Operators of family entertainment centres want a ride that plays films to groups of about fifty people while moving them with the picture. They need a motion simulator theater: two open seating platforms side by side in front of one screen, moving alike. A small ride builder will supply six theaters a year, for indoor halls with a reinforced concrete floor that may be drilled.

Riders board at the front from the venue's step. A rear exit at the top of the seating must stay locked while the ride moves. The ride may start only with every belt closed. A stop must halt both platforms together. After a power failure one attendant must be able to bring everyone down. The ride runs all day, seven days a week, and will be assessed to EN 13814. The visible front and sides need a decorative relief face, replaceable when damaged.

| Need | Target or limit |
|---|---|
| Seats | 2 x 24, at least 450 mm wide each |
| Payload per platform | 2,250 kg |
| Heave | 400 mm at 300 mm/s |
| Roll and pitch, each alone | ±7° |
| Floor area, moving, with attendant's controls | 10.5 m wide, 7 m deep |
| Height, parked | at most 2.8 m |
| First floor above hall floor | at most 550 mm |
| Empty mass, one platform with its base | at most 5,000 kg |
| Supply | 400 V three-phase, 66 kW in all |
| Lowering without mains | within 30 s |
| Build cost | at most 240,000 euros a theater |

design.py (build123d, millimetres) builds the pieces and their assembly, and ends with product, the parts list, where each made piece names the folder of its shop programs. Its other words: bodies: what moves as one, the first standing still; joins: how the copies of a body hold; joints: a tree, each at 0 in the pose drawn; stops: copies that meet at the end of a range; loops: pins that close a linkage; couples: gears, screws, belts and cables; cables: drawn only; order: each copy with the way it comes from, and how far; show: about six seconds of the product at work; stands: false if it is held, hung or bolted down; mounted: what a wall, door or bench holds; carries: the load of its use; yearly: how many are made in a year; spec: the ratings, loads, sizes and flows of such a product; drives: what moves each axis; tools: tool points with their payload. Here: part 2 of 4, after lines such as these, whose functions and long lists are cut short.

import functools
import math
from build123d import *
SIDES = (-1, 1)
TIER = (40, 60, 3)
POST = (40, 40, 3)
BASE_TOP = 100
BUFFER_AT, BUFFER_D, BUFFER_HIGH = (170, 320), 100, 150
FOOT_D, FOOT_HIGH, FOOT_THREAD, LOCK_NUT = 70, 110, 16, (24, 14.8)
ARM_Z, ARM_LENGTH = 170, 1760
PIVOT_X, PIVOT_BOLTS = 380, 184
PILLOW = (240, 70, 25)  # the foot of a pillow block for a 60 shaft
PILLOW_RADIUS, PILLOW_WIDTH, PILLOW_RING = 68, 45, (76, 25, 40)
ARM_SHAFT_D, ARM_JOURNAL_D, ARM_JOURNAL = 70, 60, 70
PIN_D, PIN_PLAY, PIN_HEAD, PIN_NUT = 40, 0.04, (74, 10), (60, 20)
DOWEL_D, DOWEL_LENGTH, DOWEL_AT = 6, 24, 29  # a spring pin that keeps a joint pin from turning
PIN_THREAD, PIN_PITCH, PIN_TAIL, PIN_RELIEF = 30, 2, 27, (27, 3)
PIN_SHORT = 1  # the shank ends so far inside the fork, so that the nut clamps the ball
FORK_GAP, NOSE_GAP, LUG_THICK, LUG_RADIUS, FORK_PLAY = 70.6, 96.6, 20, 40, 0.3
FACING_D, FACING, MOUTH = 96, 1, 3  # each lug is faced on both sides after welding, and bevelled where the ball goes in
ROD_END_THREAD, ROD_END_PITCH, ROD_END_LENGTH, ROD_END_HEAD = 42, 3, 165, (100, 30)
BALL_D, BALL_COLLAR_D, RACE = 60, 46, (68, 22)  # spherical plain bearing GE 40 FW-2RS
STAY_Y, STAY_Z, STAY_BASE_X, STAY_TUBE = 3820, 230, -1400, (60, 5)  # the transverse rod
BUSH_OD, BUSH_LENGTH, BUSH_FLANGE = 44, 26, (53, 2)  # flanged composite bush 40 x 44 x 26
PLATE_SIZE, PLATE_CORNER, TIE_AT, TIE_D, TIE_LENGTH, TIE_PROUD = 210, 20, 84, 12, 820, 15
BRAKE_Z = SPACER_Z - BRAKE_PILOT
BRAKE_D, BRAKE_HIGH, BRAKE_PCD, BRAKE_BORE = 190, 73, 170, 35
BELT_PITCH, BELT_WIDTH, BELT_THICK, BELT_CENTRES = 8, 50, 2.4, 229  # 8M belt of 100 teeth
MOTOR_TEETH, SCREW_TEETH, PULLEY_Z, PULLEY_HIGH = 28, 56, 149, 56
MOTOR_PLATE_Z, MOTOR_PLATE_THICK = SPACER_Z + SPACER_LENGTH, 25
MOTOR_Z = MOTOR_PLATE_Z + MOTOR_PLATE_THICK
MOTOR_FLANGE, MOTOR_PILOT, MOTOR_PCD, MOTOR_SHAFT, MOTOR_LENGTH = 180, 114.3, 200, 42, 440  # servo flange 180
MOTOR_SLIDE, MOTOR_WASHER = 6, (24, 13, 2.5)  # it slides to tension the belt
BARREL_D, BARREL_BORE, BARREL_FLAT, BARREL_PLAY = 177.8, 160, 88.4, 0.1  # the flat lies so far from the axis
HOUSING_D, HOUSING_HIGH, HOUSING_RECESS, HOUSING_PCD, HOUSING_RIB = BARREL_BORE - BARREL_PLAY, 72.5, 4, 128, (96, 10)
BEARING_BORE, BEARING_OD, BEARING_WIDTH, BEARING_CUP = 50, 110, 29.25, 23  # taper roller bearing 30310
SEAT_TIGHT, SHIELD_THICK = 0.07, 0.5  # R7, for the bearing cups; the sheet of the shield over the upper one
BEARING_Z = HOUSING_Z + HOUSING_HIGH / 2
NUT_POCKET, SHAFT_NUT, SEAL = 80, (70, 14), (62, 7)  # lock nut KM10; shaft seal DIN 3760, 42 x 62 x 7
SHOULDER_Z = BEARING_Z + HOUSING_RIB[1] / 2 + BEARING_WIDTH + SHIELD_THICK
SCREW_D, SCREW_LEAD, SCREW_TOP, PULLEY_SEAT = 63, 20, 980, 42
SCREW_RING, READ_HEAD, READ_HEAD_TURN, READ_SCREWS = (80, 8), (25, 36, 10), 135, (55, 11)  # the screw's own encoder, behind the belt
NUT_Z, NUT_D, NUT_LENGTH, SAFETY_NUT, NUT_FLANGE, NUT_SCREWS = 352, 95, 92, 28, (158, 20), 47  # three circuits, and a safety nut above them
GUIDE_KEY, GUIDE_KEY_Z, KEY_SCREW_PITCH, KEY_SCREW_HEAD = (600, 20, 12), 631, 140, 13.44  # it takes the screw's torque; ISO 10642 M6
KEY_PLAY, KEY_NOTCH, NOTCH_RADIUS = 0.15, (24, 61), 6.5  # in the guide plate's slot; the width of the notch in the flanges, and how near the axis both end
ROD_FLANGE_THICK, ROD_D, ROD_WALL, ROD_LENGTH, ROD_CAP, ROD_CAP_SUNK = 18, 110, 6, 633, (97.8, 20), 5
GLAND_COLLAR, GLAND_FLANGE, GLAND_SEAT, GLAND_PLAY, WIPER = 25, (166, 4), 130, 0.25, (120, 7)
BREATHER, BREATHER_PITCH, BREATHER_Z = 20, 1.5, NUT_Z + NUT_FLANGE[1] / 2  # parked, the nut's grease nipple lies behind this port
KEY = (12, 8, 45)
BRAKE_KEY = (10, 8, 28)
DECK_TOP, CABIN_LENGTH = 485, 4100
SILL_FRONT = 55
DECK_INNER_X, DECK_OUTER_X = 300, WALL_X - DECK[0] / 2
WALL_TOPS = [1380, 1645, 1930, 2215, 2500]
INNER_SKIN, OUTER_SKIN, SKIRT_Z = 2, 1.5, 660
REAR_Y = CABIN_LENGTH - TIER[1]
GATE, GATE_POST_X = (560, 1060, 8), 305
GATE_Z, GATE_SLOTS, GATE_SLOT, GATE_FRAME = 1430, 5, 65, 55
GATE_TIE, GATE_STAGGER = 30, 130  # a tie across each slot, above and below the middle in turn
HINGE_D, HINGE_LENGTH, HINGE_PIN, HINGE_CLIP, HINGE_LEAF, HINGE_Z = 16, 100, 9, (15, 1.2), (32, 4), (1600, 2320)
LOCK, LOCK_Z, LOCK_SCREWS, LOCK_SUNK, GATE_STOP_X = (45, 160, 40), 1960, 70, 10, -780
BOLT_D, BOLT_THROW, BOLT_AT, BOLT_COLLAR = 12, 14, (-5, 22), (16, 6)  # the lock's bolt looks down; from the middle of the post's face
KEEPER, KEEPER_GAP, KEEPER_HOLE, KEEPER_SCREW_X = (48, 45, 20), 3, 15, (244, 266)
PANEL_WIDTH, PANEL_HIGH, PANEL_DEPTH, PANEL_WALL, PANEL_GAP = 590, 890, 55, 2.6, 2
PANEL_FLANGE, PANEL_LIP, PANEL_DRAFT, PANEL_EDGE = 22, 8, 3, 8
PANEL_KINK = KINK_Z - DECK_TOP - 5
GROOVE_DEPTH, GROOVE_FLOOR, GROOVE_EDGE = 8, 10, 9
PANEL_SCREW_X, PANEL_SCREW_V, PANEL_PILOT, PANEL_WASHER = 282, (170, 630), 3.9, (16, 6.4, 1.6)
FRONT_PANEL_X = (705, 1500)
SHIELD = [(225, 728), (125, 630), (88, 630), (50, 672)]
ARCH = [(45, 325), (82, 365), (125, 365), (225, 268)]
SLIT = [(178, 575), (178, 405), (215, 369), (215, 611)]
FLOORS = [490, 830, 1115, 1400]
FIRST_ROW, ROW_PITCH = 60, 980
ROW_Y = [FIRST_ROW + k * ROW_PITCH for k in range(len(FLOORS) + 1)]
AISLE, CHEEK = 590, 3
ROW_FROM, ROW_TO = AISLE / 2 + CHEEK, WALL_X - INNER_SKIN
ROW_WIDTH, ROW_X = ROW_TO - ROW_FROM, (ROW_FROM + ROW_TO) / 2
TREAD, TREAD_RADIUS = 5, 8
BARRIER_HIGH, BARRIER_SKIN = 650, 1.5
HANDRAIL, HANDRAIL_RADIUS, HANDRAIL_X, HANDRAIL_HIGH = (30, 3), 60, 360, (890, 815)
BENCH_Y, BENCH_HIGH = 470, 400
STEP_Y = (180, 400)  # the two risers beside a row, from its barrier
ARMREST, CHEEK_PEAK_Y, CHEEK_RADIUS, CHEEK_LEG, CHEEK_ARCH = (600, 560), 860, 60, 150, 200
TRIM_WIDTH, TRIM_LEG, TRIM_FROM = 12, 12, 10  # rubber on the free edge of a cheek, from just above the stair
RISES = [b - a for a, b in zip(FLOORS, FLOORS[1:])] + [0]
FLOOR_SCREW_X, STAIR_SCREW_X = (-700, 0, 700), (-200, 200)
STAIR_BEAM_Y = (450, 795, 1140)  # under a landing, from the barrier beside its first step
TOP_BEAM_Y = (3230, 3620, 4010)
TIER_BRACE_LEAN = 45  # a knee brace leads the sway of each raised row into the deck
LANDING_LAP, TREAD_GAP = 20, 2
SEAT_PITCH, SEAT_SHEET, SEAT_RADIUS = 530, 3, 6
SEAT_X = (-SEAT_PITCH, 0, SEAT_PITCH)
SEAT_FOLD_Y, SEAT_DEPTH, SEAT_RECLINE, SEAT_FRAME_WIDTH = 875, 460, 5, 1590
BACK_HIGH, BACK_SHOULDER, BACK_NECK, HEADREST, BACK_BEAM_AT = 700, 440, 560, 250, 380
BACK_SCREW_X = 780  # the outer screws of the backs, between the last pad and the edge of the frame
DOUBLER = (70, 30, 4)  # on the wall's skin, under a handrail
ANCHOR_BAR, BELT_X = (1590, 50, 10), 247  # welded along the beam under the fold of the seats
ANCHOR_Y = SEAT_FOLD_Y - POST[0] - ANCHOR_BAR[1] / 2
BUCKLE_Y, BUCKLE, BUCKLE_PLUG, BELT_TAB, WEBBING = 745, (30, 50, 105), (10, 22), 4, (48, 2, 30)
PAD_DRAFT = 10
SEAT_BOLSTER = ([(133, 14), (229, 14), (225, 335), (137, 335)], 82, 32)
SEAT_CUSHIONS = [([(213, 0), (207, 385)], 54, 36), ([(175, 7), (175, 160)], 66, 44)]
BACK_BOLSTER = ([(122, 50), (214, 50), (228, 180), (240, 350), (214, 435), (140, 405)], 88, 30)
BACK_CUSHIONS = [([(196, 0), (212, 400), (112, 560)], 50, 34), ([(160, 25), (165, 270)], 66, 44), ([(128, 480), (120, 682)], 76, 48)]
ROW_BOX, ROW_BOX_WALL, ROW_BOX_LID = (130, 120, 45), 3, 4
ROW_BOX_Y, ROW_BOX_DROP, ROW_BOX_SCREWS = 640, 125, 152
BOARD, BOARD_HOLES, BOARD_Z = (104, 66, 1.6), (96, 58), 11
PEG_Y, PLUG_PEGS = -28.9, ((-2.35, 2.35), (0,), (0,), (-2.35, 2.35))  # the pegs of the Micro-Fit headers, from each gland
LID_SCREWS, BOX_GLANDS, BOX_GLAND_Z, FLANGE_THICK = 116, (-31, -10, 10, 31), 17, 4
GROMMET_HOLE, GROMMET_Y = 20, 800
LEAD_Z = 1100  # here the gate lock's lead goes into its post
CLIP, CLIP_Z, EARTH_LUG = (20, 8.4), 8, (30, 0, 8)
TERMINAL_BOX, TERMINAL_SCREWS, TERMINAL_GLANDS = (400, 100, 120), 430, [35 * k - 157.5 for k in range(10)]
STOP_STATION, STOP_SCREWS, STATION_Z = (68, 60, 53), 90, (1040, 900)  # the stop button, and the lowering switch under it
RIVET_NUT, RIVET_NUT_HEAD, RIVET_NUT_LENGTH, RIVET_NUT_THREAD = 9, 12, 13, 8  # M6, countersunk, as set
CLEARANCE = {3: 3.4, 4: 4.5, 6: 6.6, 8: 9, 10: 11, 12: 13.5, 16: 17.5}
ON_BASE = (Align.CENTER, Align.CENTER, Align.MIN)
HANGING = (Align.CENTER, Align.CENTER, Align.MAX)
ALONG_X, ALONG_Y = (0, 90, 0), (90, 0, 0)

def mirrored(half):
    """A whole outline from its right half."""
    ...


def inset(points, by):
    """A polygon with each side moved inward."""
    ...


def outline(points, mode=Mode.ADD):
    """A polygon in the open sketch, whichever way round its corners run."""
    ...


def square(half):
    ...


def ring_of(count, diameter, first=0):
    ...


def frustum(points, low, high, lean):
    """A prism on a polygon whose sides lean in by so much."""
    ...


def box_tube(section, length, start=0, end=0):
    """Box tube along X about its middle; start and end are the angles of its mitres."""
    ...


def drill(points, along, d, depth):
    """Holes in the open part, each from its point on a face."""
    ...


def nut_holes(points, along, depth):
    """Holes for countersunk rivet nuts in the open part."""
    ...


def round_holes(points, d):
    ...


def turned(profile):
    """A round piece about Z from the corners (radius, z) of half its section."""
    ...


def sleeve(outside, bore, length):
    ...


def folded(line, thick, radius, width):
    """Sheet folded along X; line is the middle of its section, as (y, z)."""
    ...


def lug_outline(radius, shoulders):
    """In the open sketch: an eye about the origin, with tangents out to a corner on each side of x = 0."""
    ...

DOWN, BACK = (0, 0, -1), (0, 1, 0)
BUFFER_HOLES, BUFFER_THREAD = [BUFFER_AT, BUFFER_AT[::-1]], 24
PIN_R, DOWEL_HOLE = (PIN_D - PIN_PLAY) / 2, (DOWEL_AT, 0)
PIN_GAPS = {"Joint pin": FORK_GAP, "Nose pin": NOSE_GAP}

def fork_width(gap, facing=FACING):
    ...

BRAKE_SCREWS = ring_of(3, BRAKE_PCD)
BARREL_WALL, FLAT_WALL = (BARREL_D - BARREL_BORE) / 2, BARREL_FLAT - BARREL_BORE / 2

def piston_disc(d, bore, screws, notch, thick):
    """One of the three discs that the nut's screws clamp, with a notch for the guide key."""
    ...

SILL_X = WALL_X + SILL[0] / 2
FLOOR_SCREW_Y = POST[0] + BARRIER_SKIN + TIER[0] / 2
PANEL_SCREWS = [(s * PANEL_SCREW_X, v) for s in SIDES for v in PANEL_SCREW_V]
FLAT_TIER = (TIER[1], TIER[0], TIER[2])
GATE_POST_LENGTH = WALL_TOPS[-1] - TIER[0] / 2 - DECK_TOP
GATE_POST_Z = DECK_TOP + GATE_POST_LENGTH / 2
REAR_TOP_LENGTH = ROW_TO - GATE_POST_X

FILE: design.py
REAR_MID_LENGTH = REAR_TOP_LENGTH - TIER[0] / 2
LOCK_HOLES = [(LOCK_Z + s * LOCK_SCREWS / 2 - GATE_POST_Z, -TIER[0] / 2, 0) for s in SIDES]
LEAD_HOLES = [(z - GATE_POST_Z, -TIER[0] / 2, 0) for z in (LEAD_Z, LOCK_Z)]
BOLT_X, BOLT_Y = GATE_POST_X - TIER[0] / 2 - BOLT_AT[1], REAR_Y + TIER[1] / 2 + BOLT_AT[0]
KEEPER_Z, KEEPER_THREAD = LOCK_Z - LOCK[1] / 2 - KEEPER_GAP - KEEPER[2] / 2, 10
KEEPER_HOLES = [(x - BOLT_X, CABIN_LENGTH - GATE[2] - BOLT_Y, 0) for x in KEEPER_SCREW_X]
REAR_UPPER = (REAR_TOP_LENGTH, WALL_TOPS[-1] - FLOORS[-1] + 10)
REAR_LOWER = (SILL_X, FLOORS[-1] - TIER[0] / 2 - DECK_TOP + 30)


def flat_sheet(width, high, thick, holes=()):
    with BuildPart() as sheet:
        with BuildSketch():
            RectangleRounded(width, high, 3)
            if holes:
                round_holes(holes, CLEARANCE[6] + 1.4)
        extrude(amount=thick)
    return sheet.part


def make_rear_mid_rail():
    return box_tube(FLAT_TIER, REAR_MID_LENGTH)


def make_threshold():
    return box_tube(FLAT_TIER, 2 * GATE_POST_X - TIER[0])


def make_hinge_post():
    return box_tube(TIER, GATE_POST_LENGTH, 0, -45)


def make_lock_post():
    with BuildPart() as post:
        add(make_hinge_post())
        nut_holes(LOCK_HOLES, BACK, TIER[2])
        drill(LEAD_HOLES, BACK, GROMMET_HOLE, TIER[2])
    return post.part


def make_rear_top_rail():
    return box_tube(TIER, REAR_TOP_LENGTH, 45)


def make_rear_upper_skin():
    return flat_sheet(*REAR_UPPER, OUTER_SKIN)


def make_rear_lower_skin():
    return flat_sheet(*REAR_LOWER, OUTER_SKIN)


def make_gate():
    width, high, thick = GATE
    pitch, end = (width - 2 * GATE_FRAME - GATE_SLOT) / (GATE_SLOTS - 1), high / 2 - GATE_FRAME
    with BuildPart() as gate:
        with BuildSketch():
            RectangleRounded(width, high, 10)
            for k in range(GATE_SLOTS):
                tie = GATE_STAGGER * (-1) ** k
                for low, top in ((-end, tie - GATE_TIE / 2), (tie + GATE_TIE / 2, end)):
                    with Locations(((k - (GATE_SLOTS - 1) / 2) * pitch, (low + top) / 2)):
                        SlotOverall(top - low, GATE_SLOT, rotation=90, mode=Mode.SUBTRACT)
            round_holes([(x, KEEPER_Z - GATE_Z - high / 2) for x in KEEPER_SCREW_X], CLEARANCE[6] + 1.4)
        extrude(amount=thick)
    return gate.part


def make_gate_keeper():
    """About the hole that the lock's bolt drops into."""
    with BuildPart() as keeper:
        with BuildSketch():
            with Locations((GATE[0] / 2 - BOLT_X, KEEPER_HOLES[0][1])):
                RectangleRounded(*KEEPER[:2], 3, align=Align.MAX)
            Circle(KEEPER_HOLE / 2, mode=Mode.SUBTRACT)
        extrude(amount=KEEPER[2] / 2, both=True)
        drill(KEEPER_HOLES, (0, -1, 0), 6, KEEPER_THREAD + 3)
    return keeper.part


# ---- Rows, each about the middle of the foot of its barrier

POST_X = ROW_FROM + POST[0] / 2
BARRIER_Z = BARRIER_HIGH - POST[0] / 2
BARRIER_LENGTH, LOWER_RAIL_LENGTH = ROW_TO - POST_X, ROW_WIDTH - POST[0]
POST_LENGTHS = [floor + BARRIER_Z - DECK_TOP for floor in FLOORS]
TIER_BRACE_LENGTHS = {k: (floor - TREAD - TIER[1] - DECK_TOP) / math.cos(math.radians(TIER_BRACE_LEAN)) for k, floor in enumerate(FLOORS) if k}
FRONT_SCREW_X = [x + s * PANEL_SCREW_X for x in FRONT_PANEL_X for s in SIDES]
FLOOR_BEAM_HOLES = [(x, 0, TIER[1] / 2) for x in FLOOR_SCREW_X]
RISER_HOLES = [(x, -TIER[0] / 2, 0) for x in FLOOR_SCREW_X]
SEAT_HOLES = [(s * SEAT_PITCH / 2, 0, TIER[1] / 2) for s in SIDES]
BACK_HOLES = [(x, 0, POST[1] / 2) for x in (-BACK_SCREW_X, -SEAT_PITCH / 2, SEAT_PITCH / 2, BACK_SCREW_X)]
STAIR_BEAM_HOLES = [(x, 0, TIER[1] / 2) for x in STAIR_SCREW_X]
BELT_BOLTS = [x + s * BELT_X for x in SEAT_X for s in SIDES]
TREAD_WIDTH = AISLE - 2 * TREAD_GAP
AISLE_PLATE_Y = (SILL_FRONT + TREAD_GAP, FIRST_ROW + STEP_Y[0] + LANDING_LAP)
TOP_LANDING_Y = (ROW_Y[3] + STEP_Y[0] + LANDING_LAP + TREAD_GAP, REAR_Y - TREAD_GAP)
SEAT_BACK = Pos(0, SEAT_FOLD_Y, BENCH_HIGH + SEAT_SHEET / 2) * Rot(X=90 - SEAT_RECLINE)  # y runs up the back, z looks forward


def rail_holes(length, s):
    """A front rail has them in both faces, so that it serves left and right."""
    return [(x - ROW_TO + length / 2, 0, s * POST[1] / 2) for x in FRONT_SCREW_X]


def box_screws(k):
    return [(ROW_BOX_Y + s * ROW_BOX_SCREWS / 2, RISES[k] - ROW_BOX_DROP) for s in SIDES]


def make_barrier_post(k):
    return box_tube(POST, POST_LENGTHS[k], 0, -45)


def make_barrier_rail():
    return box_tube(POST, BARRIER_LENGTH, 45)


def make_front_top_rail():
    with BuildPart() as rail:
        add(make_barrier_rail())
        for s in SIDES:
            nut_holes(rail_holes(BARRIER_LENGTH, s), (0, 0, -s), POST[2])
    return rail.part


def make_front_lower_rail():
    with BuildPart() as rail:
        add(box_tube(POST, LOWER_RAIL_LENGTH))
        for s in SIDES:
            nut_holes(rail_holes(LOWER_RAIL_LENGTH, s), (0, 0, -s), POST[2])
    return rail.part


def make_barrier_skin():
    return flat_sheet(ROW_WIDTH, BARRIER_HIGH - TREAD, BARRIER_SKIN)


def handrail_line(high):
    """From the side wall to the top of the barrier, as (x, z)."""
    z = high - HANDRAIL[0] / 2
    return [(ROW_TO - DOUBLER[2], z), (HANDRAIL_X, z), (HANDRAIL_X, BARRIER_HIGH)]


def handrail(high):
    line = handrail_line(high)
    with BuildPart() as rail:
        with BuildLine(Plane.XZ):
            FilletPolyline(*line, radius=HANDRAIL_RADIUS)
        with BuildSketch(Plane((line[0][0], 0, line[0][1]), z_dir=(1, 0, 0))):
            Circle(HANDRAIL[0] / 2)
            Circle(HANDRAIL[0] / 2 - HANDRAIL[1], mode=Mode.SUBTRACT)
        sweep()
    return rail.part


def make_front_handrail():
    return handrail(HANDRAIL_HIGH[0])


def make_row_handrail():
    return handrail(HANDRAIL_HIGH[1])


def cheek_edge(k):
    """The corners of a cheek's free edge, from the armrest up."""
    return [(STEP_Y[1], ARMREST[1]), ARMREST, (CHEEK_PEAK_Y, BARRIER_HIGH + (RISES[k] or RISES[k - 1]))]


def make_aisle_cheek(k):
    """It carries a row's beams on one side and the stair on the other; x is the cabin's y."""
    rise, foot = RISES[k], DECK_TOP - FLOORS[k]
    start, end = POST[0] if k else STEP_Y[0], ROW_PITCH + POST[0] if rise else REAR_Y - ROW_Y[k]
    top = cheek_edge(k)[-1][1]
    entry = [(start, 0), (STEP_Y[0], 0)] if k else []
    step = [(STEP_Y[0], rise / 2)] if rise else []
    with BuildPart() as cheek:
        with BuildSketch() as shape:
            outline([(start, foot), *entry, *step, (STEP_Y[1], rise / 2), *cheek_edge(k), (end, top), (end, foot)])
            fillet(shape.vertices().filter_by_position(Axis.Y, ARMREST[1] - 1, top + 1).filter_by_position(Axis.X, 0, end - 1), CHEEK_RADIUS)
            if k:
                with Locations(((start + end) / 2, foot)):
                    RectangleRounded(end - start - 2 * CHEEK_LEG, -2 * (foot + CHEEK_ARCH), 80, mode=Mode.SUBTRACT)
            round_holes([(GROMMET_Y, rise - ROW_BOX_DROP)], GROMMET_HOLE)
            round_holes(box_screws(k), 3)
        extrude(amount=CHEEK / 2, both=True)
    return cheek.part


def make_floor_beam():
    with BuildPart() as beam:
        add(box_tube(TIER, ROW_WIDTH))
        nut_holes(FLOOR_BEAM_HOLES, DOWN, TIER[2])
    return beam.part


def make_tier_brace(k):
    return box_tube(POST, TIER_BRACE_LENGTHS[k], TIER_BRACE_LEAN, TIER_BRACE_LEAN)


def make_bench_beam():
    with BuildPart() as beam:
        add(box_tube(TIER, ROW_WIDTH))
        nut_holes(RISER_HOLES, BACK, TIER[2])
        nut_holes(SEAT_HOLES, DOWN, TIER[2])
    return beam.part


def make_fold_beam():
    return box_tube(POST, ROW_WIDTH)


def make_back_beam():
    with BuildPart() as beam:
        add(box_tube(POST, ROW_WIDTH))
        nut_holes(BACK_HOLES, DOWN, POST[2])
    return beam.part


def make_doubler():
    return flat_sheet(*DOUBLER)


def make_anchor_bar():
    with BuildPart() as bar:
        Box(*ANCHOR_BAR)
        drill([(x, 0, ANCHOR_BAR[2] / 2) for x in BELT_BOLTS], DOWN, 10, ANCHOR_BAR[2])
    return bar.part


def make_stair_beam():
    with BuildPart() as beam:
        add(box_tube(TIER, AISLE))
        nut_holes(STAIR_BEAM_HOLES, DOWN, TIER[2])
    return beam.part


def make_row_floor():
    """Floor and bench front in one; with the seats off, it lifts out to reach the lifts."""
    riser = BENCH_Y - TREAD / 2
    with BuildPart() as floor:
        add(folded([(POST[0] + BARRIER_SKIN + TREAD_GAP, -TREAD / 2), (riser, -TREAD / 2), (riser, BENCH_HIGH - 3)], TREAD, TREAD_RADIUS, ROW_WIDTH - 2 * TREAD_GAP))
        drill([(x, FLOOR_SCREW_Y, 0) for x in FLOOR_SCREW_X], DOWN, CLEARANCE[6] + 1.4, TREAD)
        drill([(x, BENCH_Y - TREAD, BENCH_HIGH - TIER[1] / 2) for x in FLOOR_SCREW_X], BACK, CLEARANCE[6] + 1.4, TREAD)
    return floor.part


def flight(rise):
    """One step and the landing above it."""
    a, b, t = *(y + TREAD / 2 for y in STEP_Y), TREAD / 2
    with BuildPart() as stair:
        add(folded([(a, 0), (a, rise / 2 - t), (b, rise / 2 - t), (b, rise - t), (ROW_PITCH + STEP_Y[0] + LANDING_LAP, rise - t)], TREAD, TREAD_RADIUS, TREAD_WIDTH))
        drill([(x, y, rise) for x in STAIR_SCREW_X for y in STAIR_BEAM_Y[::2]], DOWN, CLEARANCE[6] + 1.4, TREAD)
    return stair.part


def make_first_flight():
    return flight(RISES[0])


def make_upper_flight():
    return flight(RISES[1])


def landing(span, screws):
    return flat_sheet(TREAD_WIDTH, span[1] - span[0], TREAD, [(x, y - sum(span) / 2) for x in STAIR_SCREW_X for y in screws])


def make_aisle_plate():
    return landing(AISLE_PLATE_Y, [FIRST_ROW + FLOOR_SCREW_Y])


def make_top_landing():
    return landing(TOP_LANDING_Y, TOP_BEAM_Y[::2])


def make_seat_frame():
    """Pan and backs of three seats."""
    fold, head = SEAT_BACK.position, (SEAT_BACK * Pos(0, BACK_HIGH)).position
    top, half = BENCH_HIGH + SEAT_SHEET, SEAT_PITCH / 2 - 15
    with BuildPart() as frame:
        add(folded([(fold.Y - SEAT_DEPTH, fold.Z), (fold.Y, fold.Z), (head.Y, head.Z)], SEAT_SHEET, SEAT_RADIUS, SEAT_FRAME_WIDTH))
        with BuildSketch(Plane(SEAT_BACK)) as waste:
            with Locations((0, BACK_SHOULDER - 20)):
                Rectangle(2 * SEAT_FRAME_WIDTH, BACK_HIGH, align=(Align.CENTER, Align.MIN))
            for x in SEAT_X:
                back = mirrored([(half, 0), (half, BACK_SHOULDER + 10), (HEADREST / 2 + 8, BACK_NECK), (HEADREST / 2, BACK_HIGH)])
                outline([(x + u, v) for u, v in back], Mode.SUBTRACT)
            fillet(waste.vertices().filter_by_position(Axis.Y, BACK_NECK - 1, BACK_HIGH + 1), 30)
        extrude(amount=SEAT_SHEET, both=True, mode=Mode.SUBTRACT)
        drill([(x, ANCHOR_Y, top) for x in BELT_BOLTS], DOWN, CLEARANCE[10] + 1, SEAT_SHEET)
        drill([(x, BENCH_Y + TIER[0] / 2, top) for x, *_ in SEAT_HOLES], DOWN, CLEARANCE[6] + 1.4, SEAT_SHEET)
        with Locations(*(SEAT_BACK * Pos(x, BACK_BEAM_AT) for x, *_ in BACK_HOLES)):
            Cylinder((CLEARANCE[6] + 1.4) / 2, 2 * SEAT_SHEET, mode=Mode.SUBTRACT)
        drill([(x + BELT_X, BUCKLE_Y, top) for x in SEAT_X], DOWN, BUCKLE_PLUG[0] + 4, SEAT_SHEET)
    return frame.part


def make_belt_monitor_board():
    with BuildPart() as board:
        with BuildSketch():
            RectangleRounded(*BOARD[:2], 2)
            with GridLocations(*BOARD_HOLES, 2, 2):
                Circle(1.6, mode=Mode.SUBTRACT)
            round_holes([(x + off, PEG_Y) for x, pegs in zip(BOX_GLANDS, PLUG_PEGS) for off in pegs], 3)
        extrude(amount=BOARD[2])
    return board.part


# ---- Relief panel and seats


def raised_field(points, low, high, radius, slit=None):
    """A field between grooves: flanks at 45 degrees, and all outside edges round."""
    hand = sum(a[0] * b[1] - a[1] * b[0] for a, b in zip(points, points[1:] + points[:1]))
    corners = [Vector(*b, low) for a, b, c in zip(points[-1:] + points, points, points[1:] + points[:1]) if hand * (Vector(b) - a).cross(Vector(c) - b).Z > 0]
    with BuildPart() as field:
        add(frustum(points, low, high, high - low))
        if slit:
            add(frustum(slit, low, high, low - high), mode=Mode.SUBTRACT)
        ridges = [e for e in field.edges() if e.center().Z > low + 1 and any(e.distance_to(corner) < 0.01 for corner in corners)]
        fillet([*ridges, *field.edges().group_by(Axis.Z)[-1]], radius)
    return field.part


def relief(under):
    """The body of a relief panel, so far under its outer face; below the kink it runs down into the flange."""
    half, top = PANEL_WIDTH / 2 - PANEL_FLANGE, PANEL_HIGH - PANEL_LIP
    edge, crown, foot = half - PANEL_EDGE, top - PANEL_EDGE, 0
    shield = [(SHIELD[0][0], crown), *SHIELD, (SHIELD[-1][0], crown)]
    arch = [(ARCH[0][0], foot), *ARCH, (ARCH[-1][0], foot)]
    border = [(edge, foot), (edge, crown), *shield[:3], *arch[3:]]
    face, shrink = PANEL_DEPTH - under, under * math.tan(math.radians(22.5))
    floor, slope = face - GROOVE_DEPTH, Vector(0, PANEL_LIP - PANEL_KINK, PANEL_WALL - PANEL_DEPTH)
    fields = [(mirrored(shield[-2:]), None), (mirrored([*arch[:4], *SHIELD[1:]]), None)]
    for s in SIDES:
        fields += [([(s * x, y) for x, y in field], slit and inset([(s * x, y) for x, y in slit], GROOVE_DEPTH - shrink)) for field, slit in ((shield, None), (arch, None), (border, SLIT))]
    with BuildPart() as body:
        add(frustum(inset(mirrored([(half, 0), (half, top)]), under), 0, floor, floor * math.tan(math.radians(PANEL_DRAFT))))
        fillet(body.edges().filter_by_position(Axis.Z, 1, floor + 1), PANEL_EDGE - under)
        for points, slit in fields:
            add(raised_field(inset(points, GROOVE_FLOOR / 2 + shrink), floor, face, GROOVE_EDGE - under, slit))
        split(bisect_by=Plane.XZ.offset(-PANEL_KINK - under * math.tan(math.radians(slope.get_angle(Vector(0, -1, 0))) / 2)), keep=Keep.BOTTOM)
        extrude(body.faces().sort_by(Axis.Y)[0], amount=slope.length + PANEL_WALL, dir=slope.normalized())
        split(bisect_by=Plane.XY)
    return body.part


PANEL_HOLE = 8  # wide, so that the plastic can grow


def make_relief_panel():
    with BuildPart() as panel:
        with Locations((0, PANEL_HIGH / 2)):
            Box(PANEL_WIDTH, PANEL_HIGH, PANEL_WALL, align=ON_BASE)
        add(relief(0))
        add(relief(PANEL_WALL), mode=Mode.SUBTRACT)
        with Locations(*PANEL_SCREWS):
            Cylinder(PANEL_HOLE / 2, 4 * PANEL_WALL, mode=Mode.SUBTRACT)
    return panel.part


def cushion(points, high, radius):
    with BuildPart() as part:
        with BuildSketch():
            outline(points)
        extrude(amount=high, taper=PAD_DRAFT)
        fillet(part.edges().filter_by_position(Axis.Z, 1, high + 1), radius)
    return part.part


def foam_pad(cushions, bolster):
    """One moulding, with a flat back on z = 0."""
    with BuildPart() as pad:
        for half, *form in cushions:
            add(cushion(mirrored(half), *form))
        for s in SIDES:
            add(cushion([(s * x, y) for x, y in bolster[0]], *bolster[1:]))
    return pad.part


def make_seat_pad():
    return foam_pad(SEAT_CUSHIONS, SEAT_BOLSTER)


def make_back_pad():
    return foam_pad(BACK_CUSHIONS, BACK_BOLSTER)


# ---- Bought parts

PULLEY_R = {teeth: teeth * BELT_PITCH / (2 * math.pi) - 0.7 for teeth in (MOTOR_TEETH, SCREW_TEETH)}
PULLEY_MID = PULLEY_Z + PULLEY_HIGH / 2
BRAKE_MID = BRAKE_Z + 28
SHAFT_NUT_Z = BEARING_Z - HOUSING_RIB[1] / 2 - BEARING_WIDTH - SHAFT_NUT[1]
KEY_DEPTH, LOCK_OUTLET = 5, 4
PLUG_X, PLUG_Y, PLUG_Z = MOTOR_FLANGE / 2 + 25, 40, MOTOR_LENGTH - 100
BRAKE_LEAD = (-BRAKE_D / 2 - 30, 0, 45)


def hexagon(across, high):
    with BuildPart() as prism:
        with BuildSketch():
            RegularPolygon(across / 2, 6, major_radius=False)
        extrude(amount=high)
    return prism.part


def screw(d, length, head, key=0):
    """head: the corners (radius, z) of a round head, or (across flats, height) of a hexagon."""
    with BuildPart() as part:
        add(turned([(0, -length), (d / 2 - 0.6, -length), (d / 2, 0.6 - length), (d / 2, 0), (0, 0)]))
        if key:
            add(turned([(0, 0), *head, (0, head[-1][1])]))
            with Locations((0, 0, 0.45 * head[-1][1])):
                add(hexagon(key, d), mode=Mode.SUBTRACT)
        else:
            add(hexagon(*head))
    return part.part


def make_cap_screw(d, length):
    r, key = {4: (3.5, 3), 6: (5, 5), 8: (6.5, 6), 10: (8, 8), 12: (9, 10)}[d]  # ISO 4762
    return screw(d, length, [(r, 0), (r, 0.9 * d), (0.88 * r, d)], key)


def make_button_screw(d, length):
    r, high, key = {3: (2.85, 1.65, 2), 6: (5.25, 3.3, 4)}[d]  # ISO 7380
    return screw(d, length, [(r, 0), (r, 0.15 * high), (0.8 * r, 0.6 * high), (0.5 * r, high)], key)


def make_key_screw(d=6, length=16):
    with BuildPart() as part:
        add(turned([(0, -length), (d / 2 - 0.6, -length), (d / 2, 0.6 - length), (d / 2, (d - KEY_SCREW_HEAD) / 2), (KEY_SCREW_HEAD / 2, 0), (0, 0)]))
        with Locations((0, 0, -2.6)):
            add(hexagon(4, d), mode=Mode.SUBTRACT)
    return part.part


def make_hex_bolt(d, length):
    return screw(d, length, {10: (16, 6.4), 16: (24, 10)}[d])  # ISO 4017


def make_tapping_screw(d, length):
    return turned([(0, -length), (0.1 * d, -length), (d / 2, 0.8 * d - length), (d / 2, 0), (0.95 * d, 0), (0.95 * d, 0.48 * d), (0.63 * d, 0.83 * d), (0, 0.83 * d)])


def make_set_screw():
    with BuildPart() as part:
        add(turned([(0, -10), (3.4, -10), (4, -9.4), (4, 0), (0, 0)]))
        with Locations((0, 0, -4)):
            add(hexagon(4, 4), mode=Mode.SUBTRACT)
    return part.part


def make_nut(d, across, high, flange=0):
    with BuildPart() as nut:
        add(hexagon(across, high))
        if flange:
            Cylinder(flange / 2, high / 5, align=ON_BASE)
        Hole(d / 2)
    return nut.part


def make_panel_washer():
    return sleeve(*PANEL_WASHER)


def make_motor_washer():
    return sleeve(*MOTOR_WASHER)


def make_rivet_nut():
    """Without the collar that setting raises behind the wall."""
    r, head, thread_top = RIVET_NUT / 2, RIVET_NUT_HEAD / 2, RIVET_NUT_THREAD - RIVET_NUT_LENGTH
    return turned([(3, -RIVET_NUT_LENGTH), (r, -RIVET_NUT_LENGTH), (r, r - head), (head, 0), (3.6, 0), (3.6, thread_top), (3, thread_top)])


def make_spring_pin():
    """As it sits in its hole."""
    r, bore = DOWEL_D / 2, DOWEL_D / 2 - 1.2
    with BuildPart() as pin:
        add(turned([(bore, 0), (r - 0.4, 0), (r, 1), (r, DOWEL_LENGTH - 1), (r - 0.4, DOWEL_LENGTH), (bore, DOWEL_LENGTH)]))
        Box(DOWEL_D, 0.5, DOWEL_LENGTH, align=(Align.MIN, Align.CENTER, Align.MIN), mode=Mode.SUBTRACT)
    return pin.part


def make_tie_rod():
    with BuildPart() as rod:
        Cylinder(TIE_D / 2, TIE_LENGTH, align=HANGING)
        chamfer(rod.edges().filter_by(GeomType.CIRCLE), 0.6)
    return rod.part


def make_floor_anchor(seat):
    """What stands above the concrete: stud, washer and nut."""
    with BuildPart() as anchor:
        Cylinder(10, seat + 28, align=ON_BASE)
        with Locations((0, 0, seat)):
            Cylinder(18.5, 3, align=ON_BASE)
            add(hexagon(30, 21))
    return anchor.part


def make_levelling_foot():
    with BuildPart() as foot:
        add(turned([(0, 0), (FOOT_D / 2, 0), (FOOT_D / 2, 6), (15, 18), (FOOT_THREAD / 2, 18), (FOOT_THREAD / 2, FOOT_HIGH), (0, FOOT_HIGH)]))
        with Locations((0, 0, 18)):
            add(hexagon(24, 12))
    return foot.part


def make_parking_buffer():
    r = BUFFER_D / 2
    with BuildPart() as buffer:
        Cylinder(r, BUFFER_HIGH, align=ON_BASE)
        fillet(buffer.edges().sort_by(Axis.Z)[-1], 0.4 * r)
        Cylinder(6, BUFFER_THREAD - 4, align=HANGING)
    return buffer.part

def make_pillow_block():
    high = ARM_Z - BASE_TOP
    with BuildPart() as block:
        with BuildSketch():
            RectangleRounded(*PILLOW[:2], 20)
            round_holes([(s * PIVOT_BOLTS / 2, 0) for s in SIDES], CLEARANCE[16])
        extrude(amount=PILLOW[2])
        with BuildSketch(Plane.XZ):
            with Locations((0, high)):
                lug_outline(PILLOW_RADIUS, [(PILLOW_RADIUS + 6, PILLOW[2] - high)])
        extrude(amount=PILLOW_WIDTH / 2, both=True)
        with Locations((0, 0, high)):
            Cylinder(3.5, PILLOW_RADIUS + 9, align=ON_BASE)  # grease nipple
            Cylinder(PILLOW_RING[0] / 2 + 0.05, PILLOW[1], rotation=ALONG_Y, mode=Mode.SUBTRACT)
            Cylinder(PILLOW_RING[0] / 2 + 12.05, 26.1, rotation=ALONG_Y, mode=Mode.SUBTRACT)
    return block.part


def make_pillow_ring():
    """The inner ring with its rollers, and a hole for a set screw in its long end."""
    outside, short, long = PILLOW_RING
    with BuildPart() as ring:
        with Locations((0, 0, -short)):
            Cylinder(outside / 2, short + long, align=ON_BASE)
        Cylinder(outside / 2 + 12, 26)
        Hole(ARM_JOURNAL_D / 2)
        drill([(0, 0, long - 8)], BACK, 8, outside)
    return ring.part


def make_rod_end():
    """The bore runs along Y, the stud down."""
    head, width = ROD_END_HEAD
    with BuildPart() as body:
        with BuildSketch(Plane.XZ):
            lug_outline(head / 2, [(ROD_END_THREAD / 2, -0.66 * head)])
        extrude(amount=width / 2, both=True)
        with Locations((0, 0, -0.6 * head)):
            Cylinder(ROD_END_THREAD / 2, ROD_END_LENGTH - 0.6 * head, align=HANGING)
        for s in SIDES:
            drill([(0, s * RACE[1] / 2, 0)], (0, s, 0), RACE[0], width)
        Sphere(BALL_D / 2 + 0.03, rotation=ALONG_Y, mode=Mode.SUBTRACT)
    return body.part


def make_spherical_race(race, ball):
    with BuildPart() as ring:
        Cylinder(race[0] / 2, race[1])
        Sphere(ball / 2 + 0.03, mode=Mode.SUBTRACT)
    return ring.part


def make_spherical_ball(d, collar, gap):
    """With a spacer collar on each side."""
    with BuildPart() as ball:
        Sphere(d / 2)
        Cylinder(collar / 2, gap - 0.2)
        Hole(PIN_D / 2)
    return ball.part


def make_flanged_bush():
    flange, thick = BUSH_FLANGE
    return turned([(PIN_D / 2, thick), (flange / 2, thick), (flange / 2, 0), (BUSH_OD / 2, 0), (BUSH_OD / 2, thick + 1 - BUSH_LENGTH), (BUSH_OD / 2 - 0.4, thick - BUSH_LENGTH), (PIN_D / 2, thick - BUSH_LENGTH)])


def make_bearing_cup():
    return turned([(43.8, 0), (BEARING_OD / 2 - 2, 0), (BEARING_OD / 2, 2), (BEARING_OD / 2, BEARING_CUP), (49.2, BEARING_CUP)])


def make_bearing_cone():
    """Inner ring, rollers and cage as one ring."""
    bore = BEARING_BORE / 2
    return turned([(bore, 2.25), (32, 2.25), (32, 5), (44.9, 5), (49.1, BEARING_CUP), (38.5, BEARING_CUP + 2), (38.5, BEARING_WIDTH), (bore + 1, BEARING_WIDTH), (bore, BEARING_WIDTH - 1)])


def make_bearing_shield():
    """Its hub is clamped on the cone, and its rim runs on the cup; about the same origin as they."""
    under = [(BEARING_BORE / 2, BEARING_WIDTH), (40, BEARING_WIDTH), (50, BEARING_CUP + 3), (52, BEARING_CUP + 0.05)]
    return turned([*under, *((r + SHIELD_THICK * (r > 45), z + SHIELD_THICK * (r < 51)) for r, z in reversed(under))])


def key_seat(shaft, key, z):
    """In the open part: a closed keyway on the +x side of a shaft."""
    with BuildSketch(Plane.YZ.offset(shaft / 2 - KEY_DEPTH)) as seat:
        with Locations((0, z)):
            SlotOverall(key[2], key[0], rotation=90)
    extrude(seat.sketch, amount=key[1], mode=Mode.SUBTRACT)


def make_key(size):
    with BuildPart() as key:
        with BuildSketch(Plane.YZ):
            SlotOverall(size[2], size[0], rotation=90)
        extrude(amount=size[1])
    return key.part


def make_ball_screw():
    """Its maker machines the ends and the nut's flange to order; drawn without the ball track."""
    steps = [(BRAKE_BORE, BRAKE_Z + 10), (PULLEY_SEAT, PULLEY_Z - 1), (BEARING_BORE, SHAFT_NUT_Z - 1.5), (SCREW_D, SHOULDER_Z), (0, SCREW_TOP)]
    with BuildPart() as shaft:
        for (d, low), (_, high) in zip(steps, steps[1:]):
            with Locations((0, 0, low)):
                Cylinder(d / 2, high - low, align=ON_BASE)
        key_seat(PULLEY_SEAT, KEY, PULLEY_MID)
        key_seat(BRAKE_BORE, BRAKE_KEY, BRAKE_MID)
    return shaft.part


def make_circlip(groove, size):
    """For a bore; it thins toward its two lugs."""
    outer, (thick, back, lug_high) = groove[0] / 2, size
    lugs = ring_of(2, 2 * outer - lug_high - 0.4)[0]
    eyes = [tuple(Vector(lugs).rotate(Axis.Z, s * 18))[:2] for s in SIDES]
    with BuildPart() as ring:
        with BuildSketch():
            Circle(outer)
            with Locations((back / 4, 0)):
                Circle(outer - 0.75 * back, mode=Mode.SUBTRACT)
            with Locations(*eyes):
                Circle(lug_high / 2 - 0.2)
            Rectangle(outer, 2 * eyes[1][1] - 0.7 * lug_high, align=(Align.MIN, Align.CENTER), mode=Mode.SUBTRACT)
            round_holes(eyes, 3)
        extrude(amount=thick)
    return ring.part


def make_ball_nut():
    """The safety nut runs clear of the thread, and takes the load if the balls are lost."""
    with BuildPart() as nut:
        Cylinder(NUT_D / 2, NUT_LENGTH, align=ON_BASE)
        Cylinder(NUT_D / 2 - 2, NUT_LENGTH + SAFETY_NUT, align=ON_BASE)
        add(piston_disc(NUT_FLANGE[0], SCREW_D, CLEARANCE[12], KEY_NOTCH[0], NUT_FLANGE[1]))
        Hole(SCREW_D / 2 + 0.05)
        drill([(*at, 0) for at in square(NUT_SCREWS)], (0, 0, 1), 20, 12)
        for d, depth in ((10, 3), (4, NUT_FLANGE[0] / 2)):  # a flush grease nipple, and its duct to the balls
            drill([(0, -NUT_FLANGE[0] / 2, BREATHER_Z - NUT_Z)], BACK, d, depth)
    return nut.part


def make_encoder_ring():
    return sleeve(SCREW_RING[0], PULLEY_SEAT + 0.05, SCREW_RING[1])


def make_encoder_head():
    """It hangs from z = 0, about the axis of the screw."""
    with BuildPart() as head:
        with Locations((SCREW_RING[0] / 2 + 1, 0)):
            Box(*READ_HEAD, align=(Align.MIN, Align.CENTER, Align.MAX))
        for d, depth in ((CLEARANCE[4], READ_HEAD[2]), (8, 4)):
            drill([(READ_SCREWS[0], s * READ_SCREWS[1], -READ_HEAD[2]) for s in SIDES], (0, 0, 1), d, depth)
    return head.part


def make_shaft_nut():
    with BuildPart() as nut:
        add(sleeve(SHAFT_NUT[0], BEARING_BORE, SHAFT_NUT[1]))
        with PolarLocations(SHAFT_NUT[0] / 2, 4):
            Box(5, 6, SHAFT_NUT[1], align=ON_BASE, mode=Mode.SUBTRACT)
    return nut.part


def hub_bore(shaft, key, length):
    Cylinder(shaft / 2, length, mode=Mode.SUBTRACT)
    Box(shaft / 2 + key[1] - KEY_DEPTH + 0.3, key[0], length, align=(Align.MIN, Align.CENTER, Align.CENTER), mode=Mode.SUBTRACT)


def make_pulley(teeth):
    r = PULLEY_R[teeth]
    grooves = [tuple(Vector(r - depth, side).rotate(Axis.Z, 360 * k / teeth))[:2] for k in range(teeth) for depth, side in ((0.1, -2.7), (3.3, -1.4), (3.3, 1.4), (0.1, 2.7))]
    with BuildPart() as pulley:
        with BuildSketch():
            outline(grooves)
        extrude(amount=PULLEY_HIGH / 2, both=True)
        if teeth == MOTOR_TEETH:
            with Locations(*((0, 0, s * (PULLEY_HIGH / 2 - 1)) for s in SIDES)):
                Cylinder(r + 4, 2)
        hub_bore(PULLEY_SEAT, KEY, PULLEY_HIGH)
        drill([(0, 0, 0)], BACK, 8, r)
    return pulley.part


def make_timing_belt():
    """Drawn without its teeth."""
    lean = math.asin((PULLEY_R[SCREW_TEETH] - PULLEY_R[MOTOR_TEETH]) / BELT_CENTRES)
    with BuildPart() as belt:
        with BuildSketch():
            for out, mode in ((BELT_THICK, Mode.ADD), (0, Mode.SUBTRACT)):
                wheels = [(0, PULLEY_R[SCREW_TEETH] + out), (BELT_CENTRES, PULLEY_R[MOTOR_TEETH] + out)]
                touch = [(x + r * math.sin(lean), r * math.cos(lean)) for x, r in wheels]
                outline([*touch, *((x, -y) for x, y in reversed(touch))], mode)
                for x, r in wheels:
                    with Locations((x, 0)):
                        Circle(r, mode=mode)
        extrude(amount=BELT_WIDTH / 2, both=True)
    return belt.part


def make_motor_stator():
    """The flange lies on z = 0; two plugs look down from its side; its brake and encoder are at the far end."""
    with BuildPart() as motor:
        for size, corner, low, high in ((MOTOR_FLANGE, 15, 0, 18), (MOTOR_FLANGE - 6, 50, 18, MOTOR_LENGTH - 50), (120, 30, MOTOR_LENGTH - 50, MOTOR_LENGTH)):
            with BuildSketch(Plane.XY.offset(low)):
                RectangleRounded(size, size, corner)
            extrude(amount=high - low)
        Cylinder(MOTOR_PILOT / 2, 4, align=HANGING)
        for y, d in ((-PLUG_Y, 40), (PLUG_Y, 26)):
            with Locations((PLUG_X, y, PLUG_Z)):
                Cylinder(d / 2, 40, align=HANGING)
                with Locations((d / 2, 0, 0)):
                    Box(40 + d / 2, d, 30, align=(Align.MAX, Align.CENTER, Align.MIN))
        drill([(*at, 0) for at in ring_of(4, MOTOR_PCD, 45)], (0, 0, 1), 12, 18)
        add(motor_core(0.05, 0.8), mode=Mode.SUBTRACT)
    return motor.part


def motor_core(play, air):
    shaft, core, end = 22.5 + play, 55 + air, MOTOR_LENGTH - 60
    return turned([(0, -6), (shaft, -6), (shaft, 45 - play), (core, 45 - play), (core, end - 40 + play), (shaft, end - 40 + play), (shaft, end + play), (0, end + play)])


def make_motor_rotor():
    with BuildPart() as rotor:
        add(motor_core(0, 0))
        Cylinder(MOTOR_SHAFT / 2, MOTOR_Z - PULLEY_Z + 1, align=HANGING)
        key_seat(MOTOR_SHAFT, KEY, PULLEY_MID - MOTOR_Z)
    return rotor.part


def brake_disc(play, air=0):
    return turned([(0, 11 - play), (75 + air, 11 - play), (75 + air, 23 + play), (30 + air, 23 + play), (30 + air, 45 + play), (0, 45 + play)])


def make_brake_body():
    """Flange, armature and coil, with a terminal box for the leads of the brake, the switches and the screw's encoder."""
    with BuildPart() as body:
        Cylinder(BRAKE_D / 2, BRAKE_HIGH, align=ON_BASE)
        with Locations(BRAKE_LEAD):
            Box(35, 50, 36, align=(Align.MIN, Align.CENTER, Align.CENTER))
        add(brake_disc(0.1, 1), mode=Mode.SUBTRACT)
        Hole(BRAKE_BORE / 2 + 6)
        drill([(*at, BRAKE_HIGH) for at in BRAKE_SCREWS], DOWN, CLEARANCE[8], BRAKE_HIGH)
        drill([(*at, BRAKE_HIGH) for at in BRAKE_SCREWS], DOWN, 15, 8)
    return body.part


def make_brake_rotor():
    with BuildPart() as rotor:
        add(brake_disc(0))
        hub_bore(BRAKE_BORE, BRAKE_KEY, 2 * BRAKE_HIGH)
    return rotor.part


def make_wiper():
    return turned([(ROD_D / 2 + 1, 0), (WIPER[0] / 2, 0), (WIPER[0] / 2, WIPER[1]), (ROD_D / 2 + 1.5, WIPER[1]), (ROD_D / 2, WIPER[1] + 3), (ROD_D / 2, WIPER[1])])


def make_shaft_seal():
    outer, lip, high = SEAL[0] / 2, PULLEY_SEAT / 2, SEAL[1]
    return turned([(lip + 1, 0), (outer, 0), (outer, high), (outer - 2, high), (outer - 2, 2), (lip + 3, 2), (lip + 3, high - 1), (lip + 1, high - 1), (lip, high - 2), (lip, high - 3)])


def make_breather():
    """z = 0 is the wall it seats on."""
    with BuildPart() as breather:
        Cylinder(BREATHER / 2, BARREL_WALL - 1, align=HANGING)
        add(hexagon(24, 7))
        Cone(BREATHER / 2, BREATHER / 2 - 2, 16, align=ON_BASE)
        drill([(0, 0, 1 - BARREL_WALL)], (0, 0, 1), 13, 18)
    return breather.part


def make_stroke_switch():
    """Inductive, M12; z = 0 is the wall it is locked to."""
    with BuildPart() as switch:
        with Locations((0, 0, 0.5 - FLAT_WALL)):
            Cylinder(6, 40, align=ON_BASE)
        add(hexagon(17, 4))
    return switch.part


def make_lap_belt():
    """Retractor on the left, buckle on the right with its switch's plug underneath."""
    (wide, deep, high), y = BUCKLE, BUCKLE_Y - ANCHOR_Y
    with BuildPart() as belt:
        with Locations(*((s * BELT_X, y) for s in SIDES)):
            Box(wide, deep, high, align=ON_BASE)
            Box(wide, 18 - y, BELT_TAB, align=(Align.CENTER, Align.MIN, Align.MIN))
        with BuildSketch(Plane.XZ.offset(-y)):
            with BuildLine():
                ThreePointArc((-BELT_X, high - 3), (0, high + WEBBING[2]), (BELT_X, high - 3))
            trace(line_width=WEBBING[1])
        extrude(amount=WEBBING[0] / 2, both=True)
        with Locations((BELT_X, y)):
            Cylinder(BUCKLE_PLUG[0] / 2, BUCKLE_PLUG[1], align=HANGING)
        drill([(s * BELT_X, 0, 0) for s in SIDES], (0, 0, 1), CLEARANCE[10], BELT_TAB)
    return belt.part


def hinge_half(way):
    """way -1: the lower half, on the post, with the pin and its circlip; 1: the upper half, on the gate."""
    with BuildPart() as half:
        with Locations((0, 0, way * HINGE_LENGTH / 4)):
            Cylinder(HINGE_D / 2, HINGE_LENGTH / 2)
        with Locations((way * HINGE_LEAF[0] / 2, (HINGE_LEAF[1] - HINGE_D) / 2, way * HINGE_LENGTH / 4)):
            Box(*HINGE_LEAF, HINGE_LENGTH / 2 - 6)
        if way < 0:
            Cylinder(HINGE_PIN / 2, HINGE_LENGTH / 2 + 4, align=ON_BASE)
            with Locations((0, 0, HINGE_LENGTH / 2 + 0.5)):
                Cylinder(HINGE_CLIP[0] / 2, HINGE_CLIP[1], align=ON_BASE)
        else:
            Cylinder(HINGE_PIN / 2 + 0.1, HINGE_LENGTH / 2, align=ON_BASE, mode=Mode.SUBTRACT)
    return half.part


BOLT_SEAT = LOCK[1] / 2 - BOLT_COLLAR[1]


def make_gate_lock():
    """y looks down; the key release is on its face. Spring, solenoid and contacts are left out."""
    room, screws = BOLT_COLLAR[0] + 0.2, [(0, s * LOCK_SCREWS / 2, LOCK[2]) for s in SIDES]
    with BuildPart() as lock:
        with Locations((CABIN_LENGTH - GATE[2] - LOCK[0] / 2 - REAR_Y - TIER[1] / 2, 0)):
            Box(*LOCK, align=ON_BASE)
        Cylinder(9, LOCK[2] + 4, align=ON_BASE)
        drill(screws, DOWN, CLEARANCE[6], LOCK[2])
        drill(screws, DOWN, 11, LOCK_SUNK)
        drill([(0, 0, 0)], (0, 0, 1), GROMMET_HOLE + 8, LOCK_OUTLET)
        with Locations((BOLT_AT[0], BOLT_SEAT, BOLT_AT[1])):
            Box(room, BOLT_THROW + BOLT_COLLAR[1], room, align=(Align.CENTER, Align.MAX, Align.CENTER), mode=Mode.SUBTRACT)
        drill([(BOLT_AT[0], BOLT_SEAT, BOLT_AT[1])], BACK, BOLT_D + 0.2, BOLT_COLLAR[1])
    return lock.part


def make_lock_bolt():
    """Its collar stands on z = 0; the closing gate meets its bevel and pushes it in."""
    length = BOLT_COLLAR[1] + BOLT_THROW
    with BuildPart() as bolt:
        Cylinder(BOLT_D / 2, length, align=HANGING)
        split(bisect_by=Plane((0, 1 - BOLT_D / 2, -length), z_dir=(0, -1, 1)))
        Box(BOLT_COLLAR[0], *BOLT_COLLAR, align=ON_BASE)
    return bolt.part


def make_cheek_trim(k):
    """As it lies on the cheek; x is the cabin's y."""
    corners, start = cheek_edge(k), (STEP_Y[1], RISES[k] + TRIM_FROM)
    end = (ROW_PITCH if RISES[k] else REAR_Y - ROW_Y[k]) - TREAD_GAP
    with BuildPart() as trim:
        with BuildLine():
            FilletPolyline(start, *corners, (end, corners[-1][1]), radius=CHEEK_RADIUS)
        with BuildSketch(Plane((*start, 0), x_dir=(1, 0, 0), z_dir=BACK)):
            Circle(TRIM_WIDTH / 2)
            Rectangle(TRIM_LEG, TRIM_WIDTH, align=(Align.MIN, Align.CENTER))
            Rectangle(TRIM_LEG, CHEEK, align=(Align.MIN, Align.CENTER), mode=Mode.SUBTRACT)
        sweep()
    return trim.part


def make_gate_stop():
    return turned([(0, 0), (13, 0), (10, HINGE_D), (0, HINGE_D)])


def make_grommet():
    r, t = GROMMET_HOLE / 2, CHEEK / 2
    return turned([(r - 3, t + 2), (r + 3, t + 2), (r + 3, t), (r, t), (r, -t), (r + 0.8, -t), (r - 1, -t - 3), (r - 3, -t - 3)])


def make_cable_clip():
    """A bonded foot with a tie; the cable runs along X."""
    with BuildPart() as clip:
        Box(CLIP[0], CLIP[0], CLIP_Z - CLIP[1] / 2 - 0.5, align=ON_BASE)
        with Locations((0, 0, CLIP_Z)):
            Cylinder(CLIP[1] / 2 + 1.3, 5, rotation=ALONG_X)
            Cylinder(CLIP[1] / 2, CLIP[0], rotation=ALONG_X, mode=Mode.SUBTRACT)
    return clip.part


def make_earth_stud():
    """Boss, stud, ring lug and nut as one piece."""
    reach, _, high = EARTH_LUG
    with BuildPart() as stud:
        Cylinder(9, high, align=ON_BASE)
        Cylinder(4, high + 14, align=ON_BASE)
        with Locations((0, 0, high)):
            add(hexagon(13, 8))
            Box(reach - 8, 8, 2, align=(Align.MIN, Align.CENTER, Align.MAX))
        with Locations((reach - 6, 0, high)):
            Cylinder(4.5, 12, rotation=ALONG_X)
    return stud.part


def case(size, wall, screws, hole):
    """An enclosure with a fixing flange at each end."""
    with BuildPart() as box:
        with BuildSketch():
            RectangleRounded(*size[:2], 6)
        extrude(amount=size[2])
        with BuildSketch():
            RectangleRounded(screws + 20, 40, 5)
            round_holes([(s * screws / 2, 0) for s in SIDES], hole)
        extrude(amount=FLANGE_THICK)
        with BuildSketch(Plane.XY.offset(wall)):
            RectangleRounded(size[0] - 2 * wall, size[1] - 2 * wall, 3)
        extrude(amount=size[2] - 2 * wall, mode=Mode.SUBTRACT)
    return box.part


def make_row_box():
    (length, width, high), wall = ROW_BOX, ROW_BOX_WALL
    with BuildPart() as box:
        add(case((length, width, high + wall), wall, ROW_BOX_SCREWS, CLEARANCE[3]))
        split(bisect_by=Plane.XY.offset(high), keep=Keep.BOTTOM)
        for span, count, top, deep in ((BOARD_HOLES, 2, BOARD_Z, 9), ((LID_SCREWS, 0), 1, high, 11)):
            with GridLocations(*span, 2, count):
                Cylinder(4.5, top, align=ON_BASE)
                with Locations((0, 0, top)):
                    Cylinder(1.1, deep, align=HANGING, mode=Mode.SUBTRACT)
        with Locations(*((x, -width / 2 - 6, BOX_GLAND_Z) for x in BOX_GLANDS)):
            Cylinder(8, 14, rotation=ALONG_Y)
            Cylinder(3.5, 22, rotation=ALONG_Y, mode=Mode.SUBTRACT)
    return box.part


def make_row_box_lid():
    with BuildPart() as lid:
        with BuildSketch():
            RectangleRounded(*ROW_BOX[:2], 6)
            round_holes([(s * LID_SCREWS / 2, 0) for s in SIDES], 3.4)
        extrude(amount=ROW_BOX_LID)
    return lid.part


def make_terminal_box():
    """Glands look forward; the sockets for the cabinet's cables look to the rear."""
    width, high = TERMINAL_BOX[1:]
    with BuildPart() as box:
        add(case(TERMINAL_BOX, 1.5, TERMINAL_SCREWS, CLEARANCE[6]))
        with Locations(*((x, -width / 2 - 10, 20) for x in TERMINAL_GLANDS)):
            Cylinder(14, 22, rotation=ALONG_Y)
        with GridLocations(90, 0, 4, 1):
            with Locations((0, width / 2 + 14, 0.27 * high), (0, width / 2 + 14, 0.73 * high)):
                Cylinder(22, 30, rotation=ALONG_Y)
    return box.part


def make_stop_button():
    with BuildPart() as station:
        add(case(STOP_STATION, 2.5, STOP_SCREWS, CLEARANCE[6]))
        with Locations((0, 0, STOP_STATION[2])):
            add(turned([(0, 0), (14, 0), (14, 22), (20, 24), (20, 32), (12, 37), (0, 37)]))
    return station.part


def make_lowering_switch():
    with BuildPart() as station:
        add(case(STOP_STATION, 2.5, STOP_SCREWS, CLEARANCE[6]))
        with Locations((0, 0, STOP_STATION[2])):
            add(turned([(0, 0), (15, 0), (14, 12), (9, 12), (9, 22), (0, 22)]))
    return station.part


# ---- Where each copy lies, what holds it, and the order of assembly

UP, FRONT, RIGHT, LEFT = (0, 0, 1), (0, -1, 0), (1, 0, 0), (-1, 0, 0)
SHEET_SCREW, BELT_BOLT = "Sheet screw, thread lock", "Belt bolt, thread lock"
PLACES, BODIES = {}, {"base": []}
JOINS, JOINTS, LOOPS, COUPLES, STOPS, DRIVES, TOOLS, CABLES, CARRIES, MOUNTED, ORDER = ([] for _ in range(11))


def at(x=0, y=0, z=0, up=UP, along=None):
    """A place: the piece's origin, the way of its Z, the way of its X."""
    return Plane((x, y, z), x_dir=along or (BACK if up[0] else RIGHT), z_dir=up).location


def across(s):
    return s, 0, 0


def lengthwise(s):
    return 0, s, 0


def joined(how, first, second):
    """Pair by pair; a list of one copy goes with every copy of the other."""
    count = max(len(first), len(second))
    JOINS.extend([a, b, how] for a, b in zip(first * (count // len(first)), second * (count // len(second))))


class Bench:
    """Pieces that are put together in one frame."""

    def __init__(self, frame, body, steps=None):
        self.frame, self.body, self.steps = frame, body, [] if steps is None else steps

    def point(self, *xyz):
        return [round(v, 3) for v in (self.frame * Pos(*xyz)).position]

    def way(self, way):
        return [round(v, 6) for v in (self.frame * Pos(*way)).position - self.frame.position]

    def within(self, frame, body=None):
        return Bench(self.frame * frame, body or self.body, self.steps)

    def aside(self, body=None, frame=Location()):
        return Bench(self.frame * frame, body or self.body)

    def place(self, piece, places, body=None):
        known = PLACES.setdefault(piece, [])
        names = [f"{piece}-{len(known) + k + 1}" for k in range(len(places))]
        known += [self.frame * place for place in places]
        BODIES.setdefault(body or self.body, []).extend(names)
        return names

    def step(self, names, way, travel):
        self.steps.append({"put": names, "from": self.way(way), "travel": travel})

    def put(self, piece, *places, way=UP, travel=200, body=None, weld=(), press=(), glue=()):
        names = self.place(piece, places, body)
        self.step(names, way, travel)
        for how, partners in (("weld", weld), ("press", press), ("glue", glue)):
            for others in partners:
                joined(how, names, others)
        return names

    def unit(self, *parts, way=UP, travel=200):
        """The parts of a bought unit, each as (piece, place, body)."""
        names = [self.place(piece, [place], body) for piece, place, body in parts]
        self.step(sum(names, []), way, travel)
        return names

    def fit(self, name, group, way=UP, travel=200):
        self.steps.append({"group": name, "steps": group.steps})
        self.step(["@" + name], way, travel)

    def joint(self, name, kind, on, point, axis, **more):
        """The joint, and the body that it moves, have one name."""
        JOINTS.append({"name": name, "type": kind, "on": on, "moves": name, "at": self.point(*point), "axis": self.way(axis), **more})

    def fork(self, piece, centre, weld, way=UP, gap=FORK_GAP, facing=FACING):
        """Two lugs for the pin that lies along the Z of centre; the one under the pin's head takes the spring pin."""
        width = fork_width(gap, facing)
        lugs = self.put(piece, *(centre * Pos(Z=s * (gap + width) / 4) for s in SIDES[::-1]), way=way, weld=weld)
        head = self.within(centre)
        head.put("Spring pin", at(*DOWEL_HOLE, width / 2 + PIN_HEAD[1] - 1 - DOWEL_LENGTH), travel=30, press=[lugs[:1]])
        return lugs

    def pin(self, centre, *onward, kind="Joint pin", facing=FACING, nut_first=()):
        """A pin through a fork, and its nut; onward are the further moves that take them out of the frame."""
        width, fork = fork_width(PIN_GAPS[kind], facing), fork_width(PIN_GAPS[kind])
        head = centre * Pos(Z=width / 2) * Rot(X=180)
        for piece, seat, out, first in ((kind, 0, fork + PIN_TAIL + 7, ()), ("Pin nut", max(width, fork - PIN_SHORT), -PIN_TAIL - 8, nut_first)):
            moves = [*(self.within(centre).way(move) for move in ((0, 0, out), *first)), *(self.way(move) for move in onward)]
            self.steps.append({"put": self.place(piece, [head * Pos(Z=seat)]), "path": moves})

    def spherical(self, name, centre, eye, race, seat):
        """A spherical bearing goes into an eye from the Z of centre, and a circlip after it; its ball goes with the body seat."""
        bore = self.within(centre)
        ring, _ = bore.unit((f"{name} race", at(), None), (f"{name} ball", at(), seat))
        joined("press", ring, eye)
        joined("snap", bore.put(f"{name} circlip", at(z=race[1] / 2), travel=60), eye)

    def copies_of(self, piece):
        return [name for name in BODIES[self.body] if name.rpartition("-")[0] == piece]

    def rivet_nuts(self, tube, holes, way):
        """They are set once the frame is painted; holes and way are the tube's own."""
        piece, _, count = tube.rpartition("-")
        wall = Bench(PLACES[piece][int(count) - 1], self.body, self.steps)
        joined("crimp", wall.put("Rivet nut", *(at(*hole, up=way) for hole in holes), way=way, travel=20), [tube])

    def clip(self, seat, point, along, up=UP):
        """A clip on the copy seat; gives the point of the cable in it."""
        self.put("Cable clip", at(*point, up=up, along=along), way=up, travel=15, glue=[[seat]])
        return self.stop(Vector(point) + Vector(up) * CLIP_Z, along)

    def stop(self, point, way, body=None):
        """A point on a cable's way."""
        return [body or self.body, self.point(*point), self.way(tuple(Vector(way).normalized()))]


def cable(d, finish, *stops):
    CABLES.append({"d": d, "finish": finish, "through": list(stops)})


STAY_FOOT, STAY_HEAD, ARM_HEAD = at(STAY_BASE_X, STAY_Y, STAY_Z, up=FRONT), at(DECK_INNER_X, STAY_Y, STAY_Z, up=FRONT), at(0, ARM_LENGTH, ARM_Z, up=RIGHT)
LIFT_FOOT, BARREL_CLIP = at(up=FRONT), Vector(-BARREL_FLAT, 0, GUIDE_KEY_Z)
READ_HEAD_PLACE = Pos(Z=MOTOR_PLATE_Z) * Rot(Z=READ_HEAD_TURN)
